**Roll cage towing robot: product brief**

**Who and why**
- We run goods handling in customers' warehouses and build our own equipment. Staff walk kilometres a day pulling roll cages.
- We need a battery robot that finds a cage, couples to it and tows it. The cages stay unmodified.

**Duty**
- Tow a 300 kg cage at 1 m/s, up a 1% slope.
- Work an 8 hour shift: 15% towing, 40% running empty, 45% standing.
- 24 V system, 500 W while towing at full speed.
- Stop with a full cage within 1 m.

**The cage**
- It rolls on its own castors. Its long side has a straight steel frame member, 200 to 250 mm above the floor and 20 to 50 mm thick, clear of castors for 500 mm.
- On ramps and sills the coupling follows 30 mm up or down and 4 degrees of pitch, with at most 80 N of vertical force.

**Limits**
- At most 1,200 mm long with its coupling, 700 wide, 800 high with aerials, and 130 kg.
- Dry indoor floors, uneven by 10 mm under the robot.

**Strength and safety**
- Coupling proof load: 1,000 N pull and 1,000 N downward, chassis held.
- Low sensors that stick out survive a foot, 750 N.
- People will sit on the rear of the top, 750 N.
- Anything that closes on a hand stays under 150 N until a cage is confirmed.
- After a fault, one person frees the cage and rolls the robot away without power or tools.
- Designed to ISO 3691-4.

**Volume, cost and making**
- 60 a year.
- €15,000 a robot in parts and labour; €10,000 for all tooling.
- The maker is a sheet-metal and machine shop that also forms plastic sheet. It has no budget for steel moulds and few welding hours.

---

## What 300 kg asks of the floor

I budget 115 kg for the robot, so 415 kg moves. With 3% rolling resistance, a 1% slope and 0.4 m/s² of acceleration, the tyres must push 415 × (9.81 × 0.04 + 0.4) = 330 N. At a friction of 0.6 that needs 550 N of weight on the driven tyres. Grip is harder to get than torque, and it shapes the running gear.

The cage's own share of the pull is about 240 N. Stopping it at 0.8 m/s² pushes up to 240 N the other way, so the coupling must hold in both directions.

## Layout choices

| Question | Chosen | Rejected, and why |
|---|---|---|
| Carry or tow | Tow; the cage stays on its castors | Lifting from below leaves under 200 mm of height and puts 2.9 kN more on the wheels |
| Six wheels on an uneven floor | Drive wheel and front castor on a rocking arm each side, two rear castors on the body | With all six fixed, a 10 mm hollow can leave a drive wheel hanging |
| Coupling | Hook behind the frame, pads in front | A plain hook pulls but can't brake |
| Coupling height | Powered lift with a sprung float | A rigid 1,000 N screw could tip the robot; about 650 N at the beam's end does (estimate) |
| Covers | Formed ABS sheet | Injection moulds would exceed the tooling budget |

The 700 mm width puts the two gearmotors in line, their inner ends 24 mm apart. Battery and power units sit on the deck, with the electronics on a shelf above, which keeps the body short.

## Keeping weight on the driven tyres

Each 10 mm steel arm pivots 60 mm ahead of the axle. Its trailing castor touches the floor 215 mm ahead of the pivot, so the tyre takes 215/275 = 78% of the pivot's load. Eight ballast plates behind the axles, 5.9 kg in all, add to it. I estimate 750 N on the two tyres while towing, or 450 N of grip against 330.

Rubber stops allow 3.7 degrees of rocking: 275 × tan 3.7° = 18 mm between tyre and castor, with the body level.

Each wheel needs 330 × 0.1 / 2 = 16.5 N m. A 400 W motor gives 1.27 N m × 30 × 0.9 = 34 N m through its planetary gearbox, and 3,000/30 = 100 rpm on a 200 mm tyre is 1.05 m/s. The wheel shaft has two 6205 bearings of its own, so the gearbox carries torque only.

## Following the cage without lifting it

A 60 W gearmotor turns a self-locking Tr16 × 4 screw: 1.7 N m × 2π × 0.4 / 0.004 m = 1.07 kN at 20 mm/s. The carriage hangs from the nut on two springs of 0.86 N/mm. Compressed by 68.5 mm they carry 118 N, its weight with the gripper. Over 35 mm of float the force changes by 2 × 0.86 × 35 = 60 N. Two profile rails take the towing pull. The gripper pitches 5 degrees each way on a cross pin.

At the lift's lower stop the hook passes 46 mm under a frame at 200 mm. Raised, it overlaps the frame's far side by 24 mm in height. It is hardened 42CrMo4, since it meets bare cage steel.

## Closing on steel, not on a hand

A self-locking 1,500 N actuator closes the jaw, which opens to 90 mm. Its rod pushes the pads through a 7 N/mm spring, preloaded by 6 mm, with 8 mm of slot. Whatever the jaw meets first feels 42 to 98 N. Full force follows only when sensors in both pads and on the beam see steel. On a 20 mm frame the rod stops 2 mm short of its end.

The full force acts 69 mm above the beam, 104 N m on the actuator's fork. Two 6 × 28 mm cheeks see 104,000/1,568 = 66 MPa at their feet. The weld toes see more, so ribs under the web carry the load on to the flanges.

## Materials and processes for 60 a year

| Pieces | Material | Process and what it asks |
|---|---|---|
| Deck, bulkhead, walls, guards | S235, 3 to 5 mm | Laser, brake; tabs and slots replace welding fixtures |
| Bogie arms, carriage, beam, slider | S235, 4 to 10 mm | Laser, brake, weld; bearing and rail seats machined afterwards |
| Ballast | S235, 20 mm | Laser, drilled |
| Shelf, battery tray, rear panel | Aluminium 5052 | Laser, brake |
| Lift plate and screw mounts, hangers, wheel cores | Aluminium 6061 | Milled or turned |
| Hood bars | Aluminium 6061 | Sawn, tapped |
| Wheel shafts; hook | C45; 42CrMo4 | Turned and ground; milled and hardened |
| Side covers, hood | ABS | Thermoformed, routed; needs draft and round edges |
| Trim, blocks, bumper rail | ABS | Routed from sheet |

Motors, gearboxes, castors, rails, screw, actuator, scanners, battery and controllers are bought.

## Seeing, stopping and wiring

One depth camera looks ahead and another at the cage. One safety scanner looks out between bumper and hood. Two more stand at the rear corners under 5 mm steel guards. The bumper's safety edge leads the hood by 28 mm. At the 0.15 m/s creep a laden stop takes 0.15²/(2 × 0.8) = 14 mm plus reaction.

The battery's and drives' power leads run below the shelf and most signal leads above it, through grommets. Loops follow the bogies, and the gripper's three leads hang from an arm on the bulkhead. One pull handle at the rear frees both brakes by cable; the other releases the clamp.

## Building and opening it

The chassis is welded and coated first. Lift, gripper and the complete axle are built on the bench; two dowels in the axle's hangers rise into holes in the deck. Wheels, rear scanners, battery and shelf follow, then bumper, rear panel, hood and side covers. Each side cover hangs in keyholes, locked by one screw from the rear. Behind it lie the wheel and windows to battery and shelf.

## Check against the brief

The model below doesn't yet have the changes that this list asks for. All of them must be in it before release.

- **Towing, 300 kg at 1 m/s, 1%:** met by calculation; 34 N m against 16.5, 450 N of grip against 330.
- **8 h:** met by calculation. The mean is 0.15 × 500 + 0.4 × 200 + 0.45 × 120 = 209 W; 90% of a new pack's 2,072 Wh lasts 8.9 h. Once it has lost over a tenth of that, it needs a charge in the shift. Towing without a pause gives about 3.7 h.
- **24 V, 500 W:** 24 V met. 171 W at the tyres, at 60% efficiency, plus 120 W of electronics is about 405 W; to be measured.
- **Stop within 1 m:** 1.05²/(2 × 0.8) = 0.69 m plus reaction; to be tested.
- **Cage frame:** the jaw takes 20 to 50 mm. A 20 mm frame covers only half of the beam's sensor, so full clamping on thin frames is to be tested; if it fails, the sensor must move 9 mm toward the hook, into a notch in the end plate. A member that fills 200 to 250 mm in height is held. If its underside can lie at 250, missed: the lift's limit sensor stops the beam's top at 226, the cage sensor's range is 4, and the lift must gain 24 mm, for which room is to be worked out. Which is meant is to be asked. Finding it by camera is to be tested.
- **Following the cage:** height and pitch are each met alone (35 mm, 5 degrees, 60 N) while the lift is set to the cage's height. Missed with both at their limits in the worse direction: the carriage must then move 30 + 320 × sin 4° = 52 mm. The float must grow to 53 mm each way, on springs of at most 60 / (2 × 53) = 0.57 N/mm, which leaves 20 N for friction. Room is to be worked out for them and for the lift motor, which rises 18 mm and has 13 free under the hood.
- **Size:** met; 1,062 × 629 × 617 mm.
- **Mass:** nominally 100 kg; the sum of the pieces comes nearer 115. Under 130 either way, to be weighed.
- **Uneven floor:** met for the drive wheels at nominal sizes only. A 10 mm hollow under both lowers the pivots by 7.8 mm and so also tips the body: 10/275 + 7.8/308 = 0.062, or 3.5 degrees of the arms' 3.7. The rubber stops, 130 mm from the pivot, leave 9 mm above the arms for it, since 130 × tan 3.5° = 8 mm; with 7 mm the arms would reach them in a hollow of about 8.5 mm. Backing swings the castors round and takes 10/335 + 8.2/248 = 0.063, or 3.6 degrees. That leaves 0.2 mm at the stops' outer edges, so the arms' tops must be cut lower by the tolerances of stops and welds. The price is that the body nods further. On a twisted floor one rear castor can lift. Whether it may is a question for the buyer.
- **Proof loads:** the beam sees about 60 MPa of S235's 235 and each of the four blocks on the lift's rails 1,000 × 439 / (2 × 100) = 2.2 kN of its 11.4. The welds are to be tested.
- **Foot on a scanner guard:** about 95 MPa estimated with the load over the scanner's axis, 185 at the guard's tip, of the same 235; to be tested.
- **Sitting:** one hood bar with all 750 N at its middle sees about 150 MPa, which it holds, as 6061-T6 yields at 240. The sheet between bars is to be tested. Aerials or a display in the same area would be sat on. So three flat aerials are glued under the plastic hood, between two bars, where their range is to be tested, and the display lies crosswise at the front of the top, ahead of the bars, under a polycarbonate window.
- **Hand force:** met by calculation as the clamp closes, 98 N at most. Missed as it opens: the rod then pulls the slider directly with its full force, and the 25 mm left at the actuator is room for a finger, not a hand. Missed at the lift: the float holds it to 60 N for 35 mm of travel, then the screw's full 1 kN follows. The rod must also pull through springs, with a sensor that stops it below 150 N; they must lie beside its fork, as one in line would fill those 25 mm. A safety sensor on the float must stop the lift before the float's travel ends. Room for the springs and both sensors is to be worked out, the float's together with its longer travel.
- **Release without power:** both handles are provided; effort to be tested.
- **ISO 3691-4:** to be assessed.
- **60 a year, cost:** not costed; parts, labour, tooling and welding hours must be summed before release. Formed covers, laser-cut tabbed plates and bought drives serve it.

Still open:
- With stiff cage castors or a slippery floor the tyres spin in a turn on the spot, and the robot must turn in an arc, if the aisles have room.
- If the brakes drop in at speed, the body nods onto its front stops; its stability with a full cage is to be worked out.
- A push of about 100 N at the top lifts the rear castors until those stops meet. More weight at the rear would hold them down.
- No scanner sees close beside the covers, so sideways corner speed is held to 0.3 m/s. Whether the sides also need safety edges must be settled under ISO 3691-4.
- The front of the top has no bar under it, so a person who sits there can break the display. It needs a bar or a stronger window, unless people are kept off.

design.py (build123d, millimetres) builds the pieces and their assembly, and ends with product, the parts list, where each made piece names the folder of its shop programs. Its other words: bodies: what moves as one, the first standing still; joins: how the copies of a body hold; joints: a tree, each at 0 in the pose drawn; stops: copies that meet at the end of a range; couples: gears, screws, belts and cables; rolls: how it runs on the floor; springs: their two ends; cables: drawn only; order: each copy with the way it comes from, and how far; show: about six seconds of the product at work; along: threaded on before the wire is fixed; carries: the load of its use; yearly: how many are made in a year; spec: the ratings, loads, sizes and flows of such a product; drives: what moves each axis. Part 1 of 4:

FILE: design.py
"""Roll cage towing robot: two driven wheels on bogies, four castors, and a lifting gripper that clamps the cage's base frame.

x runs forward, y to the left, z up from the floor.
"""

import functools
import math
from collections import namedtuple

from build123d import *


SIDES = (1, -1)  # left, right

# Side covers
SIDE_L, SIDE_LOW, SIDE_TOP = 712, 30, 588
SIDE_R_TOP, SIDE_R_LOW = 95, 75
SIDE_Y, SIDE_DEPTH = 278, 36.5  # rim, and outer face beyond it
SIDE_WALL = 3.5  # formed from 4 mm sheet
SIDE_DRAFT, SIDE_EDGE_R, SIDE_CROWN_R, SIDE_CROWN_A = 3, 14, 180, 17
DISC_X, DISC_Z, DISC_R = -60, 195, 201  # the flat disc over the wheel
DISC_GROOVE, DISC_FLOOR, DISC_SLOPE = 3, 3, 30
RIB_GAIN = 0.15  # the sheet stays thicker behind the groove
TRIM_Y, TRIM_T, TRIM_W, TRIM_END = 274, 15, 28, 430
POST_D, NECK_D, NECK_L, KNOB_D, KNOB_L, KEYHOLE_DROP, KEYHOLE_PLAY = 30, 10, 3.5, 18, 4, 14, 2
WHEEL_NOTCH = (190, 17)  # length and depth of the wheel's way through the skirt
SCAN_NOTCH = (99, 136, 6)  # bottom, top and depth of the notch in the rim beside the scanner's opening
HANG_POSTS = [(-270, 480), (270, 480), (-195, 74), (270, 125)]
LOCK_Y, LOCK_Z, LOCK_W, LOCK_SCREW_Y = 274.5, 400, 24, 250  # a strap reaches round the rear panel, where one screw locks the cover from outside
SCREW_POSTS = [(x, LOCK_Z) for x in (-270, -230)]

# Hood
HOOD_FRONT, HOOD_BOW, HOOD_R = 416, 520, 70
HOOD_TOP, HOOD_LOW, HOOD_REAR, HOOD_HALF = 585, 132, -300, 273
HOOD_WALL = 4.4  # formed from 8 mm sheet
BOW_X = HOOD_FRONT - HOOD_BOW
GROOVE_Z, GROOVE_HALF, GROOVE_W, GROOVE_DEEP = [169 + 37 * k for k in range(3)], 242, 4, 1.2
GROOVE_R = 50  # the lines run out as the side cutter leaves them
SLOT_Z, SLOT_L, SLOT_W = 301, 88, 22
WINDOW_AT, WINDOW_L, WINDOW_W, WINDOW_R = (222, 0), 124, 410, 10  # crosswise, ahead of the bars that bear a person
WINDOW_T, WINDOW_LEDGE, WINDOW_PLAY = 2, 14, 0.5
STOP_AT, RESET_AT = (30, 0), (18, 42)
AERIAL, AERIALS = (100, 20, 4), [(-97, y) for y in (-180, -120, -60)]  # flat under the hood, between two bars
STOP_HOLE, RESET_HOLE = 22.3, 16.2  # IEC 60947-5-1 panel holes
BLOCK_W, BLOCK_T = 40, 20  # bonded blocks
HOOD_SCREWS = [(-240, 552), (190, 552)]
NOSE_SCREW, NOSE_REAR = (308, 230), 294
INSERT_D, INSERT_L, INSERT_HOLE = 6, 8, 13  # M5 heat-set inserts
HOOD_BAR_X, HOOD_BAR_W, HOOD_BAR_H = [-288, -170] + [STOP_AT[0] + k * 55 for k in (-1, 1)], 15, 20  # they bear a person who sits, and the blow on the stop button
HOOD_BUFFER_Y = (-95, 0, 95)

# Bumper
BUMPER_FRONT, BUMPER_BOW, BUMPER_DEEP, BUMPER_Z, BUMPER_H, BUMPER_R, BUMPER_END_R = 444, 560, 60, 68, 25, 8, 16
BUMPER_LINE_Z, BUMPER_LINE_W, BUMPER_LINE_DEEP = 80, 2, 1.5
BUMPER_X = BUMPER_FRONT - BUMPER_BOW
# The front of the bumper is a hollow safety edge. It trips within 4 and gives 24 more before a leg meets the hood; the laden train stops from its creep of 0.15 m/s in 20.
EDGE_DEEP, EDGE_WALL, EDGE_CHAMBER, EDGE_LEDGE, EDGE_LEAD_Y, EDGE_LEAD_HOLE = 40, 3, 10, 10, 244, 5
BOLT_BOW = BUMPER_BOW - (EDGE_DEEP + BUMPER_DEEP) / 2
BUMPER_BOLTS = [(BUMPER_X + BOLT_BOW * math.cos(math.radians(a)), s * BOLT_BOW * math.sin(math.radians(a))) for a in (24, 8) for s in SIDES]
CARRIER_X, CARRIER_TOP, CARRIER_HALF, CARRIER_BACK, CASTOR_ROOM = (296, 324), 138, 256, 76, 75
CARRIER_SCREWS, SETTING_HOLE = [(sum(CARRIER_X) / 2, z) for z in (104, 128)], 7.5  # wide for M6: the bumper is set, and grows with warmth

# Chassis
PLATE, MID, THIN, SKIN = 10, 6, 4, 2  # stock thicknesses
WALL_Y, WALL_T, WALL_X, WALL_TOP = 268, 3, (-342, 330), 577
WALL_OUT = WALL_Y + WALL_T
FIT_GAP = 0.5  # a side, for what slides in between the welded and coated walls or over them
WALL_FIT = WALL_Y - FIT_GAP
WALL_LOW, LEG_Z, LEG_X, TOE_X, TOE_Z, ARCH_R = 150, 58, 240, 358, BUMPER_Z - THIN, 110
WALL_WINDOWS = [(-148, 275, 228, 368), (-148, 248, 410, 530), (-300, -192, 140, 455)]  # for the battery, the shelf and the lift
DECK_Z, DECK_T, DECK_BOW, DECK_TABS = 160, 5, 508, (100, 280)
DECK_TOP = DECK_Z + DECK_T
DECK_WINDOW = (-70, 110, -95, 95)  # under the battery's tray
NOTCH_L, NOTCH_Y = 184, 232  # wheel openings
BULK_X, BULK_TOP, BULK_LIP, BULK_TABS = -172, 508, 40, (250, 440)  # rear face; the lip at the top bears the lift's tilt
BULK_WINDOW = (188, DECK_TOP, 446)  # width, bottom, top; the lift plate closes it
WING_Y, WING_X = 140, -326
GUSSET_Y, GUSSET_TOP, GUSSET_TAB_Z = 146, 176, 145  # they stiffen the wings' free edges
TAB_L, TAB_PLAY = 30, 0.4  # tabs locate the plates for welding
GROMMET_HOLE, GROMMET_BORE = 50, 42
DECK_WAYS, SHELF_WAYS = [(205, s * 115) for s in SIDES], [(170, 122), (175, -17), (240, -17)]
WAY_Y, WAY_Z = 190, (270, 460)  # cable ways through the bulkhead
SHELF_X, SHELF_Z, SHELF_T, SHELF_LIP = (-100, 280), 400, 3, 32
SHELF_SCREWS = [(x, SHELF_Z - 19) for x in (-70, 90, 250)]
SHELF_TOP = SHELF_Z + SHELF_T
LEAD_ARM_X, LEAD_ARM_Y, LEAD_ARM_Z, LEAD_ARM_H = -314, 156, 350, 40  # it holds the gripper's three leads
ARM_LEADS = [(6, -284), (3, -262), (5, -306)]  # diameter and x of the actuator's, the cage sensor's and the jaw's
ACTUATOR_LEAD, SENSOR_LEAD, JAW_LEAD = (d for d, _ in ARM_LEADS)
P_CLIP_W, P_CLIP_T, P_CLIP_ARM = 10, 1.2, 8  # the screw lies P_CLIP_ARM from the lead's skin
HARNESS_D, LANE_Y, LANE_X, MOTOR_CLIP_X = 15, 215, (-70, 90), 80  # clips on the deck for the leads to the rear panel, and under it for the motors'
EDGE_CLIP = (330, 140)  # under the deck

# Rear panel
PANEL_X, PANEL_LOW, PANEL_R, PANEL_LIP, PANEL_LIP_Z = -350, 108, 42, 48, (215, 510)
PANEL_SLOT_W, PANEL_SLOT_TOP = 110, 410
PANEL_SCREWS = [(-318, z) for z in (240, 360, 480)]
FAN_Z, FAN_W, FAN_T, FAN_HOLES, GUARD_T = 450, 80, 25, 71.5, 1.6
VENT_L, VENT_W, VENT_PITCH, VENT_COUNT = 60, 6, 10, 7
REAR_CAMERA_Z = 470
ISOLATOR_HOLE, INLET_HOLE = 22.3, 24.3
PANEL_NOTCH = 3  # room round the scanner guards' ribs; the notches are open below, so that the panel slides down over the plugs
RELEASE_Y, RELEASE_Z, RELEASE_HOLE = 130, 440, 16.2  # pull handles: the left one frees the brakes, the right one the clamp

# Running gear
AXLE_X, WHEEL_D, WHEEL_W, WHEEL_Y, CORE_D = DISC_X, 200, 50, 240, 170
AXLE_Z = WHEEL_D / 2
DISH_D, DISH_DEEP, CORE_HOLES = 150, 20, (6, 52, 25)  # count, radius, diameter
# The pivot lies near the axle, so that the tyres carry 70 % of the weight, and low, so that the tyre that pushes backward in a turn keeps most of its share.
# The rear castors stay down in a stop of up to 3 m/s2, or 0.85 with a full cage; if the brakes fall in at speed, the body nods onto its front bump stops.
PIVOT_X, PIVOT_Z, PIVOT_D, BOGIE_SWING = 0, 62, 20, 3.7  # a hollow of 10 under both drive wheels asks 3.5
FRONT_CASTOR_X, REAR_CASTOR = 245, (-278, 190)
ARM_Y, ARM_X, ARM_TOP, ARM_LOW, ARM_HUB_R = 195, (-156, FRONT_CASTOR_X + 36), 136, 62, 52
ARM_MID, ARM_OUT = ARM_Y + PLATE / 2, ARM_Y + PLATE
ARM_WINDOW_AT, ARM_WINDOW = (85, 110), (90, 24)
BUMP_ARM, BUMP_D, BUMP_H = 130, 20, 15
BUMPS = [(PIVOT_X + k * BUMP_ARM, s * ARM_MID) for s in SIDES for k in (1, -1)]
CASTOR_D, CASTOR_W, CASTOR_H, CASTOR_TRAIL = 75, 25, 100, 30
CASTOR_PLATE, CASTOR_HOLES, FOOT = (77, 67, 2.5), (61.5, 51.5), (88, 78)
BEARING_6205, BEARING_7000 = (25, 52, 15, 33.6), (10, 26, 8, 15.1)  # bore, outside, width, inner ring
BEARING_Y = (200, 240)
HOUSING_Y, HOUSING_END, HOUSING_D, HOUSING_FLANGE, HOUSING_LIP, HOUSING_PCD = 185, 258, 66, 100, 46, 84
CLIP_GROOVE_D, CLIP_GROOVE_W, CLIP_T = 55, 2.15, 2  # DIN 472 52 x 2
SHAFT_Y, SHAFT_STUB_D, SHAFT_COLLAR = (160, 289), 16, 31
WHEEL_KEY, STUB_KEY = (8, 7, 20, 4, 275), (5, 5, 20, 3, 173)  # DIN 6885: width, height, length, depth, middle
WASHER_D, WASHER_BORE, WASHER_Y = 40, 8.4, WHEEL_Y + WHEEL_W
GEARBOX_Y, GEARBOX_FLANGE, MOTOR_W, MOTOR_PCD, MOTOR_PILOT = 115, 8, 80, 90, 70
MOTOR_Y, BRAKE_Y, ENCODER_Y, MOTOR_SHAFT, DRIVE_RATIO = 58, 29, 12, 14, 30
MOTOR_PLUGS, PLUG_Z, SAFE_PLUG_Z = (82, 42, 20), AXLE_Z + 47, AXLE_Z + 33  # motor, brake, encoder; the encoder's safety channel has a socket of its own
BRAKE_D, LEVER_ARM, LEVER_Y = 56, 55, (42, 46)  # the brakes' release levers point to the rear
BOSS_Y, BOSS_D, BOSS_FLANGE, BOSS_FLANGE_T, BOSS_PCD = (181, 225), 36, 64, 8, 50
BUSH_20, BUSH_16 = (20, 26, 15, 32, 3), (16, 22, 16, 28, 3)  # bore, outside, length, flange, its thickness
END_PLAY, SLIP = 0.4, 0.04  # along a pivot, and on a pilot's diameter
PIVOT_HALF = BOSS_Y[1] + BUSH_20[4] + END_PLAY
HANGER_W, HANGER_T, HANGER_LOW, HANGER_SCREWS = 60, 20, 24, 40
HANGER_NOSE, HANGER_AHEAD = 18, 33  # it leans forward round the gearbox
DOWEL_D, DOWEL_L, DOWEL_DEEP, DOWEL_HOLE = 6, 16, 11, 6.1  # one in each hanger squares the axle to the deck
HANGER_Y = BOSS_Y[0] - BUSH_20[4] - END_PLAY - HANGER_T / 2
BALLAST_X, BALLAST_Z, BALLAST_T = (-162, -92), (44, 130), 20  # behind the axle, where it loads the driven wheel only
BALLAST_Y = [ARM_OUT] + [ARM_Y - k * BALLAST_T for k in (1, 2, 3)]  # one plate outside the arm and three inside
BALLAST_SCREWS = [(-140, 76), (-140, 114)]

# Gripper lift
LIFT_RANGE, LIFT_LEAD, LIMIT_AHEAD = (-70, 30), 4, 4  # between the hard stops
LIFT_T, LIFT_HALF, LIFT_Z = 12, 125, (60, 440)
LIFT_FACE = BULK_X - LIFT_T
LIFT_SCREWS = [(s * 108, z) for s in SIDES for z in (192, 290, 420)]
RAIL_W, RAIL_H, RAIL_PITCH, RAIL_SINK, RAIL_STACK = 15, 15, 60, 5.3, 28  # size 15 profile rail
RUNNER_L, RUNNER_W, RUNNER_HOLES, RUNNER_THREAD = 61.4, 34, 26, 5
SKIM, SKIM_W = 0.5, 36  # the blocks' seats are milled after welding
LIFT_RAIL_Y, LIFT_RAIL_Z, LIFT_RAIL_L, SEAT_DEEP, SEAT_W = 70, 220, 320, 1, 15.3
LIFT_RUNNERS = [(s * LIFT_RAIL_Y, z) for s in SIDES for z in (175, 275)]
CARRIAGE_X, CARRIAGE_HALF, CARRIAGE_Z = LIFT_FACE + SEAT_DEEP - RAIL_STACK + SKIM, 92, (148, 296)  # front face
CARRIAGE_REAR = CARRIAGE_X - PLATE
SCREW_X, SCREW_D, SCREW_Z = -136, 16, (178, 392)
FLOAT, FLOAT_Y, FLOAT_D, FLOAT_L, FLOAT_THREAD = 35, 36, 12, 140, (10, 16)
BRACKET_W, BRACKET_Z, BRACKET_H, BRACKET_HEAD, BRACKET_BORE, BRACKET_SCREWS = 40, 239, 24, (-30, 28, 50), 46, 20
NUT_Z, NUT_PLATE = BRACKET_Z + BRACKET_H + FLOAT, (-34, 24, 54)
NUT_D, NUT_L, NUT_BORE, NUT_FLANGE, NUT_FLANGE_T, NUT_PCD = 22, 32, 18, 42, 8, 32
COLLAR_D, COLLAR_L = 34, 13  # on the screw's end, the nut's lower stop
FLOAT_BUSH, FLOAT_WASHER, FLOAT_HOLE = (12.4, 16, 24, 3, 17.5), (13, 24, 2.5), 36  # the bush's bore, shank, flange, its thickness and spigot
FLOAT_SEAT = NUT_Z - FLOAT_L + FLOAT_WASHER[2]
FLOAT_SPRING_D, FLOAT_WIRE, FLOAT_COILS, FLOAT_FREE, FLOAT_FITTED = 22, 1.8, 15, 144, BRACKET_Z - FLOAT_BUSH[3] - FLOAT_SEAT
FLOAT_AT = [(SCREW_X, s * FLOAT_Y) for s in SIDES]
THRUST_Z, THRUST_H, THRUST_W, THRUST_END, THRUST_BORE, THRUST_SCREWS, CAP_SCREWS = NUT_Z + PLATE + LIFT_RANGE[1], 27, 60, 25, 22, 40, 42
CAP_GAP = 0.3  # the bearings stand proud, so that the cap clamps them
THRUST_TOP = THRUST_Z + THRUST_H + CAP_GAP
MOUNT_Z, MOUNT_H, MOUNT_W, MOUNT_PILOT, MOUNT_HOLES, MOUNT_SCREWS = 415, 15, 64, 32, 47, 22
MOUNT_TOP = MOUNT_Z + MOUNT_H
COUPLING_Z, COUPLING_L = 378, 34
SENSOR, SENSOR_HOLES = (30, 18, 10), (12, 24)
LIMIT_Y, LIMIT_Z = NUT_PLATE[2] + 2.5, (NUT_Z + LIFT_RANGE[0] + LIMIT_AHEAD, NUT_Z + PLATE + LIFT_RANGE[1] - LIMIT_AHEAD)  # they see the nut plate before each end

# Gripper
PITCH_X, PITCH_Z, PITCH_D, PITCH_SWING = -255, 172, 16, 5
LUG_Y, LUG_X, LUG_Z, LUG_TOP = 35, -345, 140, 235
STOP_PIN_ARM, STOP_PIN_D, STOP_PIN_L = 45, 10, 90
STOP_PIN_HOLE = round(STOP_PIN_D + 2 * STOP_PIN_ARM * math.sin(math.radians(PITCH_SWING)), 1)
PIN_CLIP = LUG_Y + BUSH_16[2] - BUSH_16[4] + END_PLAY
PIN_HALF, PIN_GROOVE_D, PIN_GROOVE_W = 52, 15.2, 1.1  # DIN 471 16 x 1
SPRING_X, SPRING_Y, SPRING_D, SPRING_WIRE, SPRING_COILS, SPRING_FREE, BRIDGE_L = -330, 14, 18, 2.5, 12, 65.8, 40
BEAM_X, BEAM_W, BEAM_Z = (-580, -232), 63, (150, 200)
SPRING_FITTED = BEAM_Z[1] - THIN - LUG_Z
HOOK_X, HOOK_T, HOOK_W, HOOK_TIP, HOOK_TOP, HOOK_LEAD = BEAM_X[0] - PLATE, 20, 60, 36, 224, 4  # the tip stays under the cage's floor
HOOK_SCREWS = [(s * 15, 181) for s in SIDES]
CLAMP_RANGE, CLAMP_RAIL_X, CLAMP_RAIL_L, CLAMP_RUNNERS = (-20, 60), -387, 220, (-443, -380)  # the rail takes the actuator's whole stroke, and ends outside the open jaw
BED_L, BED_W, BED_GROOVE, BED_SEAT_W = 200, 21, 3, 15.05  # the rail lies between two milled shoulders, which end short of the actuator's fork
CLAMP_RAIL_Z = BEAM_Z[1] + PLATE - BED_GROOVE
SLIDER_Z, STEM_W, STEM_X, BAR_W = CLAMP_RAIL_Z + RAIL_STACK - SKIM, 48, -357, 42
BAR_BACK = 14  # between its nose and the pads the bar stays 26 from the cage, room for a finger
SLIDER_TOP = SLIDER_Z + PLATE
JAW_GAP, PAD_Y, PAD_W, PAD_Z = 30, 150, 50, 226  # closed on a 30 mm cage frame
PAD_X = HOOK_X + JAW_GAP
BAR_X = PAD_X + 2 * MID
# The actuator's rod pushes the slider through a spring, and its pin runs in slots. What the jaw meets feels 42 to 98 N while the slider gives, and a sensor under the pin
# stops the clamp after 3 of the 8. The rod goes on to the slots' end and its full force only if the sensors in both pads and the one on the beam see the cage's steel.
GIVE, GIVE_SLOT, GIVE_SPRING_D, GIVE_WIRE, GIVE_COILS, GIVE_FREE, GIVE_FITTED = 8, 6.6, 14, 1.6, 5, 28, 22
GIVE_SEAT = BAR_X + MID
EYE_Z, EYE_W, EYE_HOLE, EYE_PIN, CLEVIS_W, CLEVIS_Y = 269, 20, 6.4, 6.3, 28, 10.5
CLEVIS_R = 12  # the beam's fork narrows to this round its pin, clear of the actuator's gear housing
EYE_X = (PITCH_X, GIVE_SEAT + GIVE_FITTED + EYE_W / 2)
BEAM_RIB_X = [EYE_X[0] + s * CLEVIS_W / 2 for s in SIDES]  # in the channel, under both ends of the fork's feet
BEAM_RIB_W, BEAM_RIB_H, BEAM_RIB_R = BEAM_W - 2 * THIN - 1, 16, THIN + 1
TARGET_D, TARGET_L = 14, 20  # a steel sleeve on the rod's pin
JAW_SENSOR_D, JAW_SENSOR_L, PAD_SENSOR_Z, PAD_SENSOR_BACK, PAD_HOLE = 12, 45, 215, 1.5, 14
GIVE_SENSOR_AT, GIVE_SENSOR_GAP = (EYE_X[1] + 3, 28), 2
JUNCTION_AT, JUNCTION, JUNCTION_HOLES = (-523, 80), (20, 60, 10), 48  # under the bar
PAD_CLIP_Y, JAW_CLIP_X = -60, -380  # under the bar, and on the stem's edge
CAGE_SENSOR_AT = (-570, BEAM_Z[1] - 1)  # on the beam's side, under the clamped frame
BEAM_CLIP_X, BEAM_LEAD_Z = (-530, -400), 156

# Electrical units: middle of the base, size, sockets on top
Unit = namedtuple("Unit", "at size sockets")
BATTERY = Unit((17, 0, DECK_TOP + SKIN), (230, 300, 130), [(-12, 275), (12, 275)])  # terminals in its front face
STRAP_X, STRAP_W, STRAP_FOOT, TRAY_LIP = (-50, 90), 36, 32, 25
CUSHION = (30, 280, 4)  # foam 6 thick, as the strap squeezes it
STRAP_Y = 171
STRAP_SCREWS = [(x, s * STRAP_Y) for x in STRAP_X for s in SIDES]
FUSE_BOX = Unit((197, 0, DECK_TOP), (70, 150, 45), [(x, y) for x in (-14, 14) for y in range(-60, 61, 24)])
DRIVERS = [Unit((250, s * 190, DECK_TOP), (130, 80, 36), [(x, 0) for x in range(-54, 55, 18)]) for s in SIDES]
CONTACTORS = [Unit((275, s * 108, DECK_TOP), (70, 56, 60), [(-20, 0), (0, 0), (20, 0)]) for s in SIDES]
CHARGE_RELAY = Unit((348, 100, DECK_TOP), (44, 50, 44), [(0, y) for y in (-16, 0, 16)])
RESISTOR_AT, RESISTOR, RESISTOR_HOLES = (305, -40), (28, 14, 14), [(9, 10), (-9, -10)]
COMPUTER = Unit((160, -130, SHELF_TOP), (170, 160, 60), [(-70, y) for y in range(-60, 61, 20)] + [(70, 0)])
ROUTER = Unit((-40, -110, SHELF_TOP), (70, 90, 28), [(-20, y) for y in (-24, 0, 24)] + [(20, y) for y in range(-30, 31, 20)])
SAFETY = Unit((175, 50, SHELF_TOP), (140, 70, 50), [(x, y) for y in (-22, 22, 0) for x in range(-60, 61, 20)])
CONVERTER = Unit((175, 200, SHELF_TOP), (110, 60, 30), [(x, 0) for x in range(-40, 41, 20)])
UNIT_INSET, SOCKET = 12, (14, 14, 8)
BOARD_AT, BOARD, BOARD_R, BOARD_HOLE, STANDOFF_H = (-20, 130), (110, 120, 1.6), 3, 3.2, 10
BOARD_HOLES = [(s * 50, y) for s in SIDES for y in (-55, 0, 55)]
BOARD_Z = SHELF_Z + STANDOFF_H
BOARD_PLUGS = {"lift": (-47, -38), "clamp": (-47, -14), "sensors": (-47, 20), "enable": (-47, 36), "supply": (-20, 52), "logic": (47, 36), "bus": (47, -14), "computer": (47, -29), "fan": (47, -43)}
SCANNER_X, SCANNER, SCANNER_HOLES = 305, (102, 102, 35), 70
SCANNER_HEAD = (88, 70, 45)  # the window's diameters and height
REAR_SCANNER_AT, REAR_SCANNER, REAR_SCANNER_HOLES, REAR_SCANNER_LEAD = (-410, 244), (80, 80, 95), 50, 28
M12_PITCH, M12_SOCKET, M12_GRIP, M12_PLUG, M12_APART = 1, 10, 9, (15, 45), 20  # IEC 61076-2-101 round plugs, M12 x 1
# A steel guard takes a foot or a cage's knock off each rear scanner; its wall stands in the scanner's blind quarter.
SHIELD_R, SHIELD_H, SHIELD_T, SHIELD_WINDOW = 46, 99, 5, (44, 24, 5)  # half its width, its clear height, and the plugs' way
SHIELD_X, SHIELD_RIB_Y, SHIELD_RIB_END, SHIELD_TAB_X = REAR_SCANNER_AT[0] + SHIELD_R + SHIELD_T, 200, -258, -280
SHIELD_RIB_TOP = CASTOR_H + THIN + SHIELD_H - SHIELD_T
CAMERA, CAMERA_EARS, CAMERA_X, USB_SOCKET = (90, 25, 25), 104, 399, 6
STAND_W, STAND_X, STAND_SCREWS = 124, 358, [(372, s * 40) for s in SIDES]

# Metric screws: pitch, clearance hole, cap head, button head and its height, key
Thread = namedtuple("Thread", "pitch clear cap button dome key")
M = {3: Thread(0.5, 3.4, 5.5, 5.7, 1.65, 2.5), 4: Thread(0.7, 4.5, 7, 7.6, 2.2, 3), 5: Thread(0.8, 5.5, 8.5, 9.5, 2.75, 4), 6: Thread(1, 6.6, 10, 10.5, 3.3, 5), 8: Thread(1.25, 9, 13, 14, 4.4, 6),
     10: Thread(1.5, 11, 16, 17.5, 5.5, 8)}
CLINCH_HOLE, STANDOFF_HOLE = 6.4, 4.2

UP, DOWN = (Align.CENTER, Align.CENTER, Align.MIN), (Align.CENTER, Align.CENTER, Align.MAX)
CUT = Mode.SUBTRACT


# ---------------------------------------------------------------- shared features


def grid(dx, dy, about=(0, 0)):
    return [(about[0] + i * dx / 2, about[1] + j * dy / 2) for i in SIDES for j in SIDES]


def ring(d, count, start=0):
    return [(d / 2 * math.cos(a), d / 2 * math.sin(a)) for a in (math.radians(start + 360 * k / count) for k in range(count))]


def rail_holes(length):
    count = int(length // RAIL_PITCH) + 1
    return [(k - (count - 1) / 2) * RAIL_PITCH for k in range(count)]


def unit_holes(unit):
    return grid(unit.size[0] - 2 * UNIT_INSET, unit.size[1] - 2 * UNIT_INSET, unit.at)


def patch(x0, x1, y0, y1, radius=0, mode=Mode.ADD):
    """A rectangle in the open sketch."""
    with Locations(((x0 + x1) / 2, (y0 + y1) / 2)):
        if radius:
            RectangleRounded(abs(x1 - x0), abs(y1 - y0), radius, mode=mode)
        else:
            Rectangle(abs(x1 - x0), abs(y1 - y0), mode=mode)


def holes(d, places):
    """Round holes in the open sketch."""
    with Locations(*places):
        Circle(d / 2, mode=CUT)


def outline(*corners):
    """A sketch through the corners (x, y) or (x, y, radius)."""
    with BuildSketch() as sketch:
        with BuildLine():
            Polyline(*[c[:2] for c in corners], close=True)
        make_face()
        for x, y, radius in (c for c in corners if len(c) == 3):
            fillet(sketch.vertices().sort_by_distance((x, y, 0))[0], radius)
    face = sketch.face()
    return face if face.normal_at().Z > 0 else -face


def bent(corners, t, radius):
    """The section of a bent sheet along its middle line, with that inside radius."""
    with BuildSketch() as section:
        with BuildLine():
            FilletPolyline(*corners, radius=radius + t / 2)
        trace(line_width=t)
    return section.sketch


def chamfered(points):
    """A turned profile (diameter, z) with the chamfers of its corners (diameter, z, size) worked in."""
    out = []
    for before, (d, z, *size), after in zip(points[-1:] + points, points, points[1:] + points):
        for other in (before, after) if size else ():
            run = math.hypot((other[0] - d) / 2, other[1] - z)
            out.append((d + (other[0] - d) * size[0] / run, z + (other[1] - z) * size[0] / run))
        out += [] if size else [(d, z)]
    return out


def half_section(points):
    with BuildSketch(Plane.XZ) as section:
        with BuildLine():
            Polyline(*[(d / 2, z) for d, z in chamfered(points)], close=True)
        make_face()
    return section.sketch


def rod(d, z0, z1, at=(0, 0), mode=Mode.ADD):
    """A cylinder along z in the open part."""
    with Locations((*at, min(z0, z1))):
        Cylinder(d / 2, abs(z1 - z0), align=UP, mode=mode)


def brick(x0, x1, y0, y1, z0, z1, mode=Mode.ADD):
    with Locations(((x0 + x1) / 2, (y0 + y1) / 2, (z0 + z1) / 2)):
        Box(abs(x1 - x0), abs(y1 - y0), abs(z1 - z0), mode=mode)


def facing(point, way):
    """The place of a screw or a hole whose head or mouth looks along way."""
    return Plane(point, z_dir=way).location


def tapped(d, depth, points, way):
    """Blind tapped holes in the open part; the drill goes three pitches deeper."""
    with Locations(*[facing(p, way) for p in points]):
        Cylinder(d / 2, depth, align=DOWN, mode=CUT)
        Cylinder((d - M[d].pitch) / 2, depth + 3 * M[d].pitch, align=DOWN, mode=CUT)


def threads(d, points, way, depth, male=False, pitch=None):
    """The threads of a bought unit, from each point along way."""
    return [{"male": male, "d": d, "pitch": pitch or M[d].pitch, "from": list(p), "to": [a + depth * b for a, b in zip(p, way)]} for p in points]


# ---------------------------------------------------------------- covers


def side_outline(inset=0):
    x, low, top = SIDE_L / 2 - inset, SIDE_LOW + inset, SIDE_TOP - inset
    return outline((-x, low, SIDE_R_LOW - inset), (x, low, SIDE_R_LOW - inset), (x, top, SIDE_R_TOP - inset), (-x, top, SIDE_R_TOP - inset))


def side_slab(wall, edge_r, crown_a):
    """A side cover as a solid on its rim: a drafted skirt, a round edge and a shallow crown that runs out flat."""
    band, draft, slope = SIDE_R_LOW - 5, math.radians(SIDE_DRAFT), math.radians(crown_a)
    edge_z = SIDE_DEPTH - SIDE_CROWN_R * (1 - math.cos(slope)) - edge_r * math.cos(slope)
    edge_in = edge_z * math.tan(draft) + edge_r / math.cos(draft)
    with BuildPart() as slab:
        with BuildSketch(Plane.YZ.shift_origin((0, SIDE_LOW, 0))) as section:
            with BuildLine():
                skirt = Line((wall / math.cos(draft), 0), (edge_in - (edge_r - wall) * math.cos(draft), edge_z + (edge_r - wall) * math.sin(draft)))
                edge = JernArc(skirt @ 1, skirt % 1, edge_r - wall, SIDE_DRAFT + crown_a - 90)
                if crown_a:
                    edge = JernArc(edge @ 1, edge % 1, SIDE_CROWN_R - wall, -crown_a)
                Polyline(edge @ 1, (band, SIDE_DEPTH - wall), (band, 0), skirt @ 0)
            make_face()
        sweep(section.sketch, side_outline().outer_wire())
        extrude(side_outline(band), amount=SIDE_DEPTH - wall)
    return slab.part


@functools.cache
def side_skin(wall=0):
    """The outside of a side cover, or with wall its inside: the slab, with the disc in its ring groove."""
    top, run = SIDE_DEPTH - wall, 1 / math.tan(math.radians(DISC_SLOPE))
    shift = wall * math.tan(math.radians(DISC_SLOPE / 2)) + RIB_GAIN * bool(wall)
    floor_r = DISC_R + DISC_GROOVE * run + DISC_FLOOR + shift
    with BuildPart() as disc:
        with Locations((DISC_X, DISC_Z, -1)):
            Cone(DISC_R - shift + (top + 1) * run, DISC_R - shift - run, top + 2, align=UP)
        add(side_slab(wall, 9, 0), mode=Mode.INTERSECT)
    with BuildPart() as skin:
        add(side_slab(wall, SIDE_EDGE_R, SIDE_CROWN_A))
        with Locations((DISC_X, DISC_Z, top - DISC_GROOVE - RIB_GAIN * bool(wall))):
            Cone(floor_r, floor_r + 10 * run, 10, align=UP, mode=CUT)
        add(disc.part)
    return skin.part


@functools.cache
def make_right_cover():
    with BuildPart() as cover:
        add(side_skin())
        add(side_skin(SIDE_WALL), mode=CUT)
        brick(-SIDE_L, SIDE_L, TRIM_END, 2 * SIDE_TOP, -1, TRIM_Y + TRIM_T - SIDE_Y, CUT)  # seat of the trim band
        brick(DISC_X - WHEEL_NOTCH[0] / 2, DISC_X + WHEEL_NOTCH[0] / 2, 0, 2 * SIDE_LOW, -1, WHEEL_NOTCH[1], CUT)
        brick(SIDE_L / 2 - SIDE_EDGE_R, SIDE_L, *SCAN_NOTCH[:2], -1, SCAN_NOTCH[2], CUT)
    return cover.part


def make_left_cover():
    with BuildPart() as cover:
        add(make_right_cover())
        mirror(about=Plane.YZ, mode=Mode.REPLACE)
    return cover.part


def make_trim_band():
    with BuildPart() as band:
        with BuildSketch():
            add(side_outline())
            add(side_outline(TRIM_W), mode=CUT)
            patch(-SIDE_L, SIDE_L, 0, TRIM_END, mode=CUT)
        extrude(amount=TRIM_T)
    return band.part


POST_L = SIDE_Y + SIDE_DEPTH - SIDE_WALL - WALL_OUT
HANG_POST = [(0, POST_L), (POST_D, POST_L), (POST_D, 0, 0.5), (NECK_D, 0), (NECK_D, -NECK_L), (KNOB_D, -NECK_L), (KNOB_D, -NECK_L - KNOB_L, 1), (0, -NECK_L - KNOB_L)]


def make_hanging_post():
    with BuildPart() as post:
        revolve(half_section(HANG_POST), Axis.Z)
    return post.part


SCREW_POST_L = WALL_OUT + POST_L - LOCK_Y - SKIN


def make_screw_post():
    with BuildPart() as post:
        rod(POST_D, 0, SCREW_POST_L)
        chamfer(post.edges().sort_by(Axis.Z)[0], 0.5)
        rod(INSERT_D, 0, INSERT_HOLE, mode=CUT)
    return post.part


def make_cover_strap():
    """For the left side, about its middle height; the right one is the same, turned over."""
    x, y = PANEL_X - SKIN / 2, LOCK_Y + SKIN / 2
    with BuildPart() as strap:
        extrude(bent([(x, LOCK_SCREW_Y - LOCK_W / 2), (x, y), (SCREW_POSTS[-1][0] + LOCK_W / 2, y)], SKIN, SKIN), amount=LOCK_W / 2, both=True)
        with Locations(facing((PANEL_X, LOCK_SCREW_Y, 0), (1, 0, 0)), *[facing((post, LOCK_Y, 0), (0, -1, 0)) for post, _ in SCREW_POSTS]):
            Cylinder(M[6].clear / 2, SKIN, align=DOWN, mode=CUT)  # wide for M5, so that the strap can be set
    return strap.part


def hood_skin(wall=0, low=HOOD_LOW):
    """The drum that the hood is a part of: its bowed front rolls over into the flat top."""
    bow, top, radius = HOOD_BOW - wall, HOOD_TOP - wall, HOOD_R - wall
    with BuildPart() as skin:
        with BuildSketch(Plane.XZ.shift_origin((BOW_X, 0, 0))):
            with BuildLine():
                front = Bezier((-bow, low), (-bow, top - radius))
                edge = JernArc(front @ 1, front % 1, radius, -90)
                Polyline(edge @ 1, (0, top), (0, low), front @ 0)
            make_face()
        revolve(axis=Axis((BOW_X, 0, 0), (0, 0, 1)))
    return skin.part


GROOVE_PATH, GROOVE_A = HOOD_BOW + GROOVE_R - GROOVE_DEEP, math.degrees(math.asin(GROOVE_HALF / HOOD_BOW))
HOOD_HOLES = [(STOP_HOLE, STOP_AT), (RESET_HOLE, RESET_AT)]


def hood_groove():
    """What a side cutter leaves along the bow."""
    with BuildPart() as groove:
        with BuildSketch():
            SlotArc(CenterArc((0, 0), GROOVE_PATH, -GROOVE_A, 2 * GROOVE_A), 2 * GROOVE_R)
        extrude(amount=GROOVE_W / 2, both=True)
    return groove.part


def make_hood():
    with BuildPart() as hood:
        add(hood_skin())
        add(hood_skin(HOOD_WALL, 0), mode=CUT)
        brick(HOOD_REAR, 2 * HOOD_FRONT, -HOOD_HALF, HOOD_HALF, 0, 2 * HOOD_TOP, Mode.INTERSECT)
        groove = hood_groove()
        with Locations(*[(BOW_X, 0, z) for z in GROOVE_Z]):
            add(groove, mode=CUT)
        with BuildSketch(Plane.YZ):
            with Locations((0, SLOT_Z)):
                SlotOverall(SLOT_L, SLOT_W)
        extrude(amount=2 * HOOD_FRONT, mode=CUT)
        with BuildSketch(Plane.XY.offset(HOOD_TOP)):
            with Locations(WINDOW_AT):
                RectangleRounded(WINDOW_L + 2 * WINDOW_PLAY, WINDOW_W + 2 * WINDOW_PLAY, WINDOW_R + WINDOW_PLAY)
        extrude(amount=-WINDOW_T, mode=CUT)
        with BuildSketch(Plane.XY.offset(HOOD_TOP)):
            with Locations(WINDOW_AT):
                RectangleRounded(WINDOW_L - 2 * WINDOW_LEDGE, WINDOW_W - 2 * WINDOW_LEDGE, WINDOW_R / 2)
            for d, at in HOOD_HOLES:
                with Locations(at):
                    Circle(d / 2)
        extrude(amount=-2 * HOOD_WALL, mode=CUT)
    return hood.part


def make_display_window():
    with BuildPart() as window:
        with BuildSketch():
            RectangleRounded(WINDOW_L, WINDOW_W, WINDOW_R)
        extrude(amount=WINDOW_T)
    return window.part


def make_hood_block():
    """The insert lies at the origin; the top edge is bonded under the hood."""
    with BuildPart() as block:
        with BuildSketch():
            patch(-BLOCK_W / 2, BLOCK_W / 2, -12, HOOD_TOP - HOOD_WALL - HOOD_SCREWS[0][1], 2)
        extrude(amount=-BLOCK_T)
        rod(INSERT_D, 0, -BLOCK_T, mode=CUT)
    return block.part


def make_nose_block():
    with BuildPart() as block:
        with BuildSketch():
            patch(NOSE_REAR, HOOD_FRONT, WALL_Y - 30, WALL_Y)
            with Locations((BOW_X, 0)):
                Circle(HOOD_BOW - HOOD_WALL, mode=Mode.INTERSECT)
        extrude(amount=BLOCK_T / 2, both=True)
        with Locations(facing((NOSE_SCREW[0], WALL_Y, 0), (0, 1, 0))):
            Cylinder(INSERT_D / 2, INSERT_HOLE, align=DOWN, mode=CUT)
    return block.part


def bumper_plan(front, back, half=WALL_Y - 1):
    """The bow between two depths behind the bumper's face."""
    with BuildSketch() as plan:
        with Locations((BUMPER_X, 0)):
            Circle(BUMPER_BOW - front)
            Circle(BUMPER_BOW - back, mode=CUT)
        patch(0, 2 * BUMPER_FRONT, -half, half, mode=Mode.INTERSECT)
    return plan.sketch


BUMPER_THREAD = 14
EDGE_LEAD_X = [BUMPER_X + math.sqrt((BUMPER_BOW - back) ** 2 - EDGE_LEAD_Y**2) for back in (BUMPER_DEEP, EDGE_DEEP, EDGE_CHAMBER)]


def make_bumper_rail():
    with BuildPart() as rail:
        extrude(bumper_plan(EDGE_DEEP, BUMPER_DEEP, CARRIER_HALF), amount=BUMPER_H)
        tapped(6, BUMPER_THREAD, [(*p, 0) for p in BUMPER_BOLTS], (0, 0, -1))
        with BuildSketch(Plane.YZ):
            with Locations((EDGE_LEAD_Y, BUMPER_H / 2)):
                Circle(EDGE_LEAD_HOLE / 2)
        extrude(amount=BUMPER_FRONT, mode=CUT)
    return rail.part


def make_safety_edge():
    web = 2 * EDGE_WALL + EDGE_CHAMBER
    with BuildPart() as edge:
        with BuildSketch() as plan:
            add(bumper_plan(0, EDGE_DEEP))
            fillet(plan.vertices().filter_by(lambda v: abs(v.Y) > EDGE_LEAD_Y).group_by(Axis.X)[-1], BUMPER_END_R)
        extrude(amount=BUMPER_H)
        fillet(edge.edges().group_by(Axis.Z)[-1].filter_by(GeomType.CIRCLE).filter_by(lambda e: e.radius > BUMPER_BOW - 1), BUMPER_R)
        extrude(Plane.XY.offset(BUMPER_LINE_Z - BUMPER_Z) * bumper_plan(-1, BUMPER_LINE_DEEP, WALL_Y), amount=BUMPER_LINE_W, mode=CUT)
        for front, back in ((EDGE_WALL, web - EDGE_WALL), (web, EDGE_DEEP - EDGE_WALL)):  # the contact strips' chamber, and the one that gives after they have closed
            extrude(Plane.XY.offset(EDGE_WALL) * bumper_plan(front, back, CARRIER_HALF - EDGE_WALL), amount=BUMPER_H - 3 * EDGE_WALL, mode=CUT)
        with BuildSketch(Plane.YZ):
            with Locations((EDGE_LEAD_Y, BUMPER_H / 2)):
                Circle(SENSOR_LEAD / 2)
        extrude(amount=EDGE_LEAD_X[2], mode=CUT)
    return edge.part


def make_bumper_carrier():
    low, side = TOE_Z + THIN / 2, WALL_FIT - THIN / 2
    with BuildPart() as carrier:
        extrude(Plane.YZ.offset(CARRIER_X[0]) * bent([(-side, CARRIER_TOP), (-side, low), (side, low), (side, CARRIER_TOP)], THIN, THIN), amount=CARRIER_X[1] - CARRIER_X[0], dir=(1, 0, 0))
        brick(0, BUMPER_FRONT, -CARRIER_HALF, CARRIER_HALF, 0, CARRIER_TOP, CUT)
        with BuildSketch(Plane.XY.offset(TOE_Z)):
            add(bumper_plan(EDGE_DEEP - EDGE_LEDGE, CARRIER_BACK, CARRIER_HALF))
            patch(0, CARRIER_X[0], -WALL_Y, WALL_Y, mode=CUT)
            holes(SETTING_HOLE, BUMPER_BOLTS)
            holes(2 * CASTOR_ROOM, [(FRONT_CASTOR_X, s * ARM_MID) for s in SIDES])  # the front castors swivel here
        extrude(amount=THIN)
        with BuildSketch(Plane.XZ):
            with Locations(*CARRIER_SCREWS):
                Circle(M[6].clear / 2)
        extrude(amount=WALL_OUT, both=True, mode=CUT)
    return carrier.part


REAR_SCANNERS = [(REAR_SCANNER_AT[0], s * REAR_SCANNER_AT[1], CASTOR_H + THIN) for s in SIDES]
SCANNER_SOCKETS = [(REAR_SCANNER[0] / 2, k * M12_APART / 2, REAR_SCANNER_LEAD) for k in SIDES]
FAN_SCREWS = grid(FAN_HOLES, FAN_HOLES, (WAY_Y, FAN_Z))
RELEASES, LOCK_NUTS = [(s * RELEASE_Y, RELEASE_Z) for s in SIDES], [(s * LOCK_SCREW_Y, LOCK_Z) for s in SIDES]


def make_rear_panel():
    x, side = PANEL_X + SKIN / 2, WALL_OUT + FIT_GAP + SKIN / 2
    flat = WALL_OUT - SKIN - 3
    with BuildPart() as panel:
        extrude(Plane.XZ * bent([(x, PANEL_LOW), (x, HOOD_TOP - SKIN / 2), (HOOD_REAR - 1, HOOD_TOP - SKIN / 2)], SKIN, PANEL_R), amount=flat, both=True)
        extrude(Plane.XY.offset(PANEL_LIP_Z[0]) * bent([(PANEL_X + PANEL_LIP, -side), (x, -side), (x, side), (PANEL_X + PANEL_LIP, side)], SKIN, SKIN), amount=PANEL_LIP_Z[1] - PANEL_LIP_Z[0], dir=(0, 0, 1))
        with BuildSketch(Plane.YZ.offset(PANEL_X)):
            patch(-PANEL_SLOT_W / 2, PANEL_SLOT_W / 2, 0, PANEL_SLOT_TOP, 15)
            for s in SIDES:
                patch(s * (SHIELD_RIB_Y - PANEL_NOTCH), s * 2 * WALL_Y, 0, SHIELD_RIB_TOP + PANEL_NOTCH, PANEL_NOTCH)
            with Locations((0, REAR_CAMERA_Z)):
                SlotOverall(SLOT_L, SLOT_W)
            with Locations(*[(s * WAY_Y, FAN_Z) for s in SIDES]):
                with GridLocations(0, VENT_PITCH, 1, VENT_COUNT):
                    SlotOverall(VENT_L, VENT_W)
            for d, places in ((M[4].clear, FAN_SCREWS + [(s * CAMERA_EARS / 2, REAR_CAMERA_Z) for s in SIDES]), (ISOLATOR_HOLE, [(-WAY_Y, WAY_Z[0])]), (INLET_HOLE, [(WAY_Y, WAY_Z[0])]),
                              (RELEASE_HOLE, RELEASES), (CLINCH_HOLE, LOCK_NUTS)):
                with Locations(*places):
                    Circle(d / 2)
        extrude(amount=SKIN, mode=CUT)
        with BuildSketch(Plane.XZ):
            with Locations(*PANEL_SCREWS):
                Circle(M[6].clear / 2)
        extrude(amount=2 * WALL_OUT, both=True, mode=CUT)
    return panel.part


# ---------------------------------------------------------------- chassis

WING_Z = CASTOR_H
REAR_CASTOR_HOLES = [p for s in SIDES for p in grid(*CASTOR_HOLES, (REAR_CASTOR[0], s * REAR_CASTOR[1]))]
REAR_SCANNER_SCREWS = [(REAR_SCANNER_AT[0] + k * REAR_SCANNER_HOLES / 2, s * REAR_SCANNER_AT[1]) for s in SIDES for k in SIDES]
SCANNER_SCREWS = grid(SCANNER_HOLES, SCANNER_HOLES, (SCANNER_X, 0))
HANGER_HOLES = [(PIVOT_X + HANGER_AHEAD + k * HANGER_SCREWS / 2, s * HANGER_Y) for s in SIDES for k in SIDES]
DOWELS = [(PIVOT_X + HANGER_AHEAD, s * HANGER_Y) for s in SIDES]
RESISTOR_SCREWS = [(RESISTOR_AT[0] + x, RESISTOR_AT[1] + y) for x, y in RESISTOR_HOLES]
LANE_CLIPS, MOTOR_CLIPS = [(x, s * LANE_Y) for s in SIDES for x in LANE_X], [(MOTOR_CLIP_X, y) for _, y in DECK_WAYS]
LANE_SCREWS, MOTOR_CLIP_SCREWS = ([(x, y + k * math.copysign(HARNESS_D / 2 + P_CLIP_ARM, y)) for x, y in clips] for clips, k in ((LANE_CLIPS, -1), (MOTOR_CLIPS, 1)))
EDGE_CLIP_SCREW = (EDGE_CLIP[0] - SENSOR_LEAD / 2 - P_CLIP_ARM, EDGE_CLIP[1])
DECK_UNIT_SCREWS = [p for unit in (FUSE_BOX, *DRIVERS, *CONTACTORS, CHARGE_RELAY) for p in unit_holes(unit)]
SHELF_UNIT_SCREWS = [p for unit in (COMPUTER, ROUTER, SAFETY, CONVERTER) for p in unit_holes(unit)]
BOARD_SCREWS = [(BOARD_AT[0] + x, BOARD_AT[1] + y) for x, y in BOARD_HOLES]
BULK_WAYS = [(s * WAY_Y, z) for s in SIDES for z in WAY_Z]
HOOD_BARS = [(x, HOOD_TOP - HOOD_WALL - BUMP_H - HOOD_BAR_H / 2) for x in HOOD_BAR_X]
ARM_CLIP_SCREWS = [(x + d / 2 + P_CLIP_ARM, LEAD_ARM_Z) for d, x in ARM_LEADS]

def make_side_wall():
    rear, front = WALL_X
    with BuildPart() as wall:
        with BuildSketch():
            add(outline((SHIELD_X, WING_Z - 4), (-236, WING_Z - 4, 10), (-218, LEG_Z, 5), (AXLE_X - ARCH_R, LEG_Z, 5), (AXLE_X - ARCH_R, AXLE_Z), (AXLE_X, AXLE_Z), (AXLE_X, WALL_LOW), (LEG_X, WALL_LOW, 10),
                        (LEG_X, AXLE_Z + 8, 10), (CARRIER_X[0] - 4, TOE_Z, 5),
                        (TOE_X, TOE_Z, 8), (TOE_X, BUMPER_Z + BUMPER_H - 3, 8), (front, BUMPER_Z + BUMPER_H + 12, 25), (front, WALL_TOP, 85), (rear, WALL_TOP, 45),
                        (rear, SHIELD_RIB_TOP, 5), (SHIELD_X, SHIELD_RIB_TOP)))
            holes(2 * ARCH_R, [(AXLE_X, AXLE_Z)])
            for window in WALL_WINDOWS:
                patch(*window, 20, CUT)
            for x in DECK_TABS:
                with Locations((x, DECK_Z + DECK_T / 2)):
                    Rectangle(TAB_L + TAB_PLAY, DECK_T + TAB_PLAY, mode=CUT)
            for z in BULK_TABS:
                with Locations((BULK_X + THIN / 2, z)):
                    Rectangle(THIN + TAB_PLAY, TAB_L + TAB_PLAY, mode=CUT)
            for x, z in HANG_POSTS:  # keyholes
                holes(KNOB_D + KEYHOLE_PLAY, [(x, z + KEYHOLE_DROP)])
                with Locations((x, z + KEYHOLE_DROP / 2)):
                    SlotOverall(KEYHOLE_DROP + NECK_D, NECK_D + KEYHOLE_PLAY, rotation=90, mode=CUT)
            holes(M[6].clear, HOOD_SCREWS + [NOSE_SCREW] + SHELF_SCREWS + HOOD_BARS)  # wide for M5, so that the covers can be set
            holes(SETTING_HOLE, CARRIER_SCREWS)
            holes(CLINCH_HOLE, PANEL_SCREWS)
        extrude(amount=WALL_T)
    return wall.part


def make_deck():
    with BuildPart() as deck:
        with BuildSketch():
            patch(BULK_X + THIN, HOOD_FRONT, -WALL_Y, WALL_Y)
            with Locations((BOW_X, 0)):
                Circle(DECK_BOW, mode=Mode.INTERSECT)
            with Locations(*[(x, 0) for x in DECK_TABS]):
                Rectangle(TAB_L, 2 * WALL_OUT)
            for s in SIDES:
                patch(AXLE_X - NOTCH_L / 2, AXLE_X + NOTCH_L / 2, s * NOTCH_Y, s * 2 * WALL_Y, 8, CUT)
            patch(*DECK_WINDOW, 20, CUT)
            holes(GROMMET_HOLE, DECK_WAYS)
            holes(FLOAT_HOLE, FLOAT_AT)
            holes(DOWEL_HOLE, DOWELS)
            holes(M[8].clear, HANGER_HOLES)
            holes(M[5].clear, SCANNER_SCREWS + DECK_UNIT_SCREWS)
            holes(6, BUMPS + STRAP_SCREWS + STAND_SCREWS)
            holes(4, LANE_SCREWS + MOTOR_CLIP_SCREWS + [EDGE_CLIP_SCREW])
            holes(3, RESISTOR_SCREWS)
        extrude(amount=DECK_T)
    return deck.part


def make_bulkhead():
    """Upright plate for the lift; its two wings carry the rear castors and the rear scanners."""
    x, z, (nose, middle) = BULK_X + THIN / 2, WING_Z + THIN / 2, REAR_SCANNER_AT
    with BuildPart() as bulkhead:
        extrude(Plane.XZ * bent([(x - BULK_LIP, BULK_TOP - THIN / 2), (x, BULK_TOP - THIN / 2), (x, z), (WING_X, z)], THIN, THIN), amount=WALL_Y, both=True)
        brick(WING_X, 0, -WING_Y, WING_Y, 0, WING_Z + 24, CUT)
        with BuildSketch(Plane.XY.offset(WING_Z)):
            for s in SIDES:
                patch(SHIELD_X, WING_X, s * (middle - SHIELD_R), s * WALL_Y)
                patch(nose, SHIELD_X, s * (middle - SHIELD_R), s * (middle + SHIELD_R))
                with Locations((nose, s * middle)):
                    Circle(SHIELD_R)
        extrude(amount=THIN)
        with BuildSketch(Plane.YZ.offset(BULK_X)):
            with Locations(*[(0, z) for z in BULK_TABS]):
                Rectangle(2 * WALL_OUT, TAB_L)
        extrude(amount=THIN)
        with BuildSketch(Plane.YZ.offset(BULK_X)):
            patch(-BULK_WINDOW[0] / 2, BULK_WINDOW[0] / 2, *BULK_WINDOW[1:], 5)
            with Locations((LEAD_ARM_Y + THIN / 2, LEAD_ARM_Z), *[(s * (GUSSET_Y + THIN / 2), GUSSET_TAB_Z) for s in SIDES]):
                Rectangle(THIN + TAB_PLAY, TAB_L + TAB_PLAY)
            for d, places in ((GROMMET_HOLE, BULK_WAYS), (M[8].clear, LIFT_SCREWS)):
                with Locations(*places):
                    Circle(d / 2)
        extrude(amount=THIN, mode=CUT)
        with BuildSketch(Plane.XY.offset(WING_Z)):
            for d, places in ((M[8].clear, REAR_CASTOR_HOLES), (M[4].clear, REAR_SCANNER_SCREWS)):
                with Locations(*places):
                    Circle(d / 2)
            for s in SIDES:
                with Locations((SHIELD_X - SHIELD_T / 2, s * middle)):
                    Rectangle(SHIELD_T + TAB_PLAY, TAB_L + TAB_PLAY)
                with Locations((SHIELD_TAB_X, s * (SHIELD_RIB_Y + THIN / 2))):
                    Rectangle(TAB_L + TAB_PLAY, THIN + TAB_PLAY)
        extrude(amount=THIN, mode=CUT)
    return bulkhead.part


def make_scanner_guard():
    """It stands on z = 0, round the scanner's axis."""
    x, z = SHIELD_R + SHIELD_T / 2, SHIELD_H + SHIELD_T / 2
    with BuildPart() as guard:
        extrude(Plane.XZ * bent([(x, 0), (x, z), (0, z)], SHIELD_T, SHIELD_T), amount=SHIELD_R, both=True)
        with BuildSketch(Plane.XY.offset(SHIELD_H)):
            Circle(SHIELD_R)
            patch(0, 2 * SHIELD_R, -SHIELD_R, SHIELD_R, mode=CUT)
        extrude(amount=SHIELD_T)
        brick(SHIELD_R, SHIELD_R + SHIELD_T, -TAB_L / 2, TAB_L / 2, 1 - THIN, 0)
        with BuildSketch(Plane.YZ.offset(SHIELD_R)):
            with Locations((0, REAR_SCANNER_LEAD)):
                RectangleRounded(*SHIELD_WINDOW)
        extrude(amount=SHIELD_T, mode=CUT)
    return guard.part


def make_guard_rib():
    """It props the guard's inner edge on the castor's wing; the side wall props the outer one."""
    low = WING_Z + THIN
    with BuildPart() as rib:
        with BuildSketch():
            add(outline((SHIELD_X, low), (SHIELD_RIB_END, low), (SHIELD_RIB_END, low + 10, 5), (SHIELD_X + 10, SHIELD_RIB_TOP, 5), (SHIELD_X, SHIELD_RIB_TOP)))
            patch(SHIELD_TAB_X - TAB_L / 2, SHIELD_TAB_X + TAB_L / 2, WING_Z + 1, low)
        extrude(amount=THIN)
    return rib.part


def make_wing_gusset():
    low, clear = WING_Z + THIN, 2 * THIN  # the corner clears the bend
    with BuildPart() as gusset:
        with BuildSketch():
            add(outline((BULK_X - clear, low), (BULK_X, low + clear), (BULK_X, GUSSET_TOP), (BULK_X - 20, GUSSET_TOP), (WING_X + clear, low + 12, 5), (WING_X + clear, low)))
            patch(BULK_X, BULK_X + THIN, GUSSET_TAB_Z - TAB_L / 2, GUSSET_TAB_Z + TAB_L / 2)
        extrude(amount=THIN)
    return gusset.part


def make_lead_arm():
    low, top = LEAD_ARM_Z - LEAD_ARM_H / 2, LEAD_ARM_Z + LEAD_ARM_H / 2
    with BuildPart() as arm:
        with BuildSketch():
            add(outline((BULK_X, low), (BULK_X, top), (LEAD_ARM_X, top, 10), (LEAD_ARM_X, low, 10)))
            patch(BULK_X, BULK_X + THIN, LEAD_ARM_Z - TAB_L / 2, LEAD_ARM_Z + TAB_L / 2)
            holes(4, ARM_CLIP_SCREWS)
        extrude(amount=THIN)
    return arm.part


BAR_THREAD = 12


def make_hood_bar():
    with BuildPart() as bar:
        Box(HOOD_BAR_W, 2 * WALL_FIT, HOOD_BAR_H)
        tapped(6, BAR_THREAD, [(0, y, HOOD_BAR_H / 2) for y in HOOD_BUFFER_Y], (0, 0, 1))
        for s in SIDES:
            tapped(5, BAR_THREAD, [(0, s * WALL_FIT, 0)], (0, s, 0))
    return bar.part


def make_shelf():
    side, z = WALL_FIT - SHELF_T / 2, SHELF_Z + SHELF_T / 2
    with BuildPart() as shelf:
        extrude(Plane.YZ.offset(SHELF_X[0]) * bent([(-side, SHELF_Z - SHELF_LIP), (-side, z), (side, z), (side, SHELF_Z - SHELF_LIP)], SHELF_T, SHELF_T), amount=SHELF_X[1] - SHELF_X[0], dir=(1, 0, 0))
        with BuildSketch(Plane.XY.offset(SHELF_Z)):
            for d, places in ((M[4].clear, SHELF_UNIT_SCREWS), (STANDOFF_HOLE, BOARD_SCREWS), (GROMMET_HOLE, SHELF_WAYS)):
                with Locations(*places):
                    Circle(d / 2)
        extrude(amount=SHELF_T, mode=CUT)
        with BuildSketch(Plane.XZ):
            with Locations(*SHELF_SCREWS):
                Circle(CLINCH_HOLE / 2)
        extrude(amount=WALL_OUT, both=True, mode=CUT)
    return shelf.part


def make_battery_tray():
    (x, _, _), (length, width, _) = BATTERY.at, BATTERY.size
    half, z = length / 2 + SKIN / 2 + 1, DECK_TOP + SKIN / 2
    with BuildPart() as tray:
        extrude(Plane.XZ * bent([(x - half, z + TRAY_LIP), (x - half, z), (x + half, z), (x + half, z + TRAY_LIP)], SKIN, SKIN), amount=width / 2, both=True)
        with BuildSketch(Plane.XY.offset(DECK_TOP)):
            with Locations(*[(strap, 0) for strap in STRAP_X]):
                RectangleRounded(STRAP_W - 4, width + 2 * STRAP_FOOT, 4)
            holes(M[6].clear, STRAP_SCREWS)
        extrude(amount=SKIN)
        for at in MOTOR_CLIP_SCREWS:  # room for the screws' tips
            rod(8, DECK_TOP, DECK_TOP + SKIN, at, CUT)
    return tray.part


def make_battery_strap():
    (_, _, low), (_, width, height) = BATTERY.at, BATTERY.size
    side, foot, top = width / 2 + SKIN / 2 + 1, low + SKIN / 2, low + height + CUSHION[2] + SKIN / 2
    with BuildPart() as strap:
        section = bent([(-side - STRAP_FOOT, foot), (-side, foot), (-side, top), (side, top), (side, foot), (side + STRAP_FOOT, foot)], SKIN, SKIN)
        extrude(Plane.YZ * section, amount=STRAP_W / 2, both=True)
        for s in SIDES:
            rod(M[6].clear, low, low + SKIN, (0, s * STRAP_Y), CUT)
    return strap.part


def make_battery_cushion():
    with BuildPart() as cushion:
        Box(*CUSHION, align=UP)
    return cushion.part


def make_camera_stand():
    x, z = CAMERA_X + WALL_T / 2, DECK_TOP + WALL_T / 2
    with BuildPart() as stand:
        extrude(Plane.XZ * bent([(STAND_X, z), (x, z), (x, SLOT_Z + SLOT_W)], WALL_T, WALL_T), amount=STAND_W / 2, both=True)
        with BuildSketch(Plane.YZ.offset(CAMERA_X)):
            with Locations((0, SLOT_Z)):
                SlotOverall(SLOT_L, SLOT_W)
                with GridLocations(CAMERA_EARS, 0, 2, 1):
                    Circle(M[4].clear / 2)
        extrude(amount=WALL_T, mode=CUT)
        for at in STAND_SCREWS:
            rod(M[6].clear, DECK_TOP, DECK_TOP + WALL_T, at, CUT)
    return stand.part
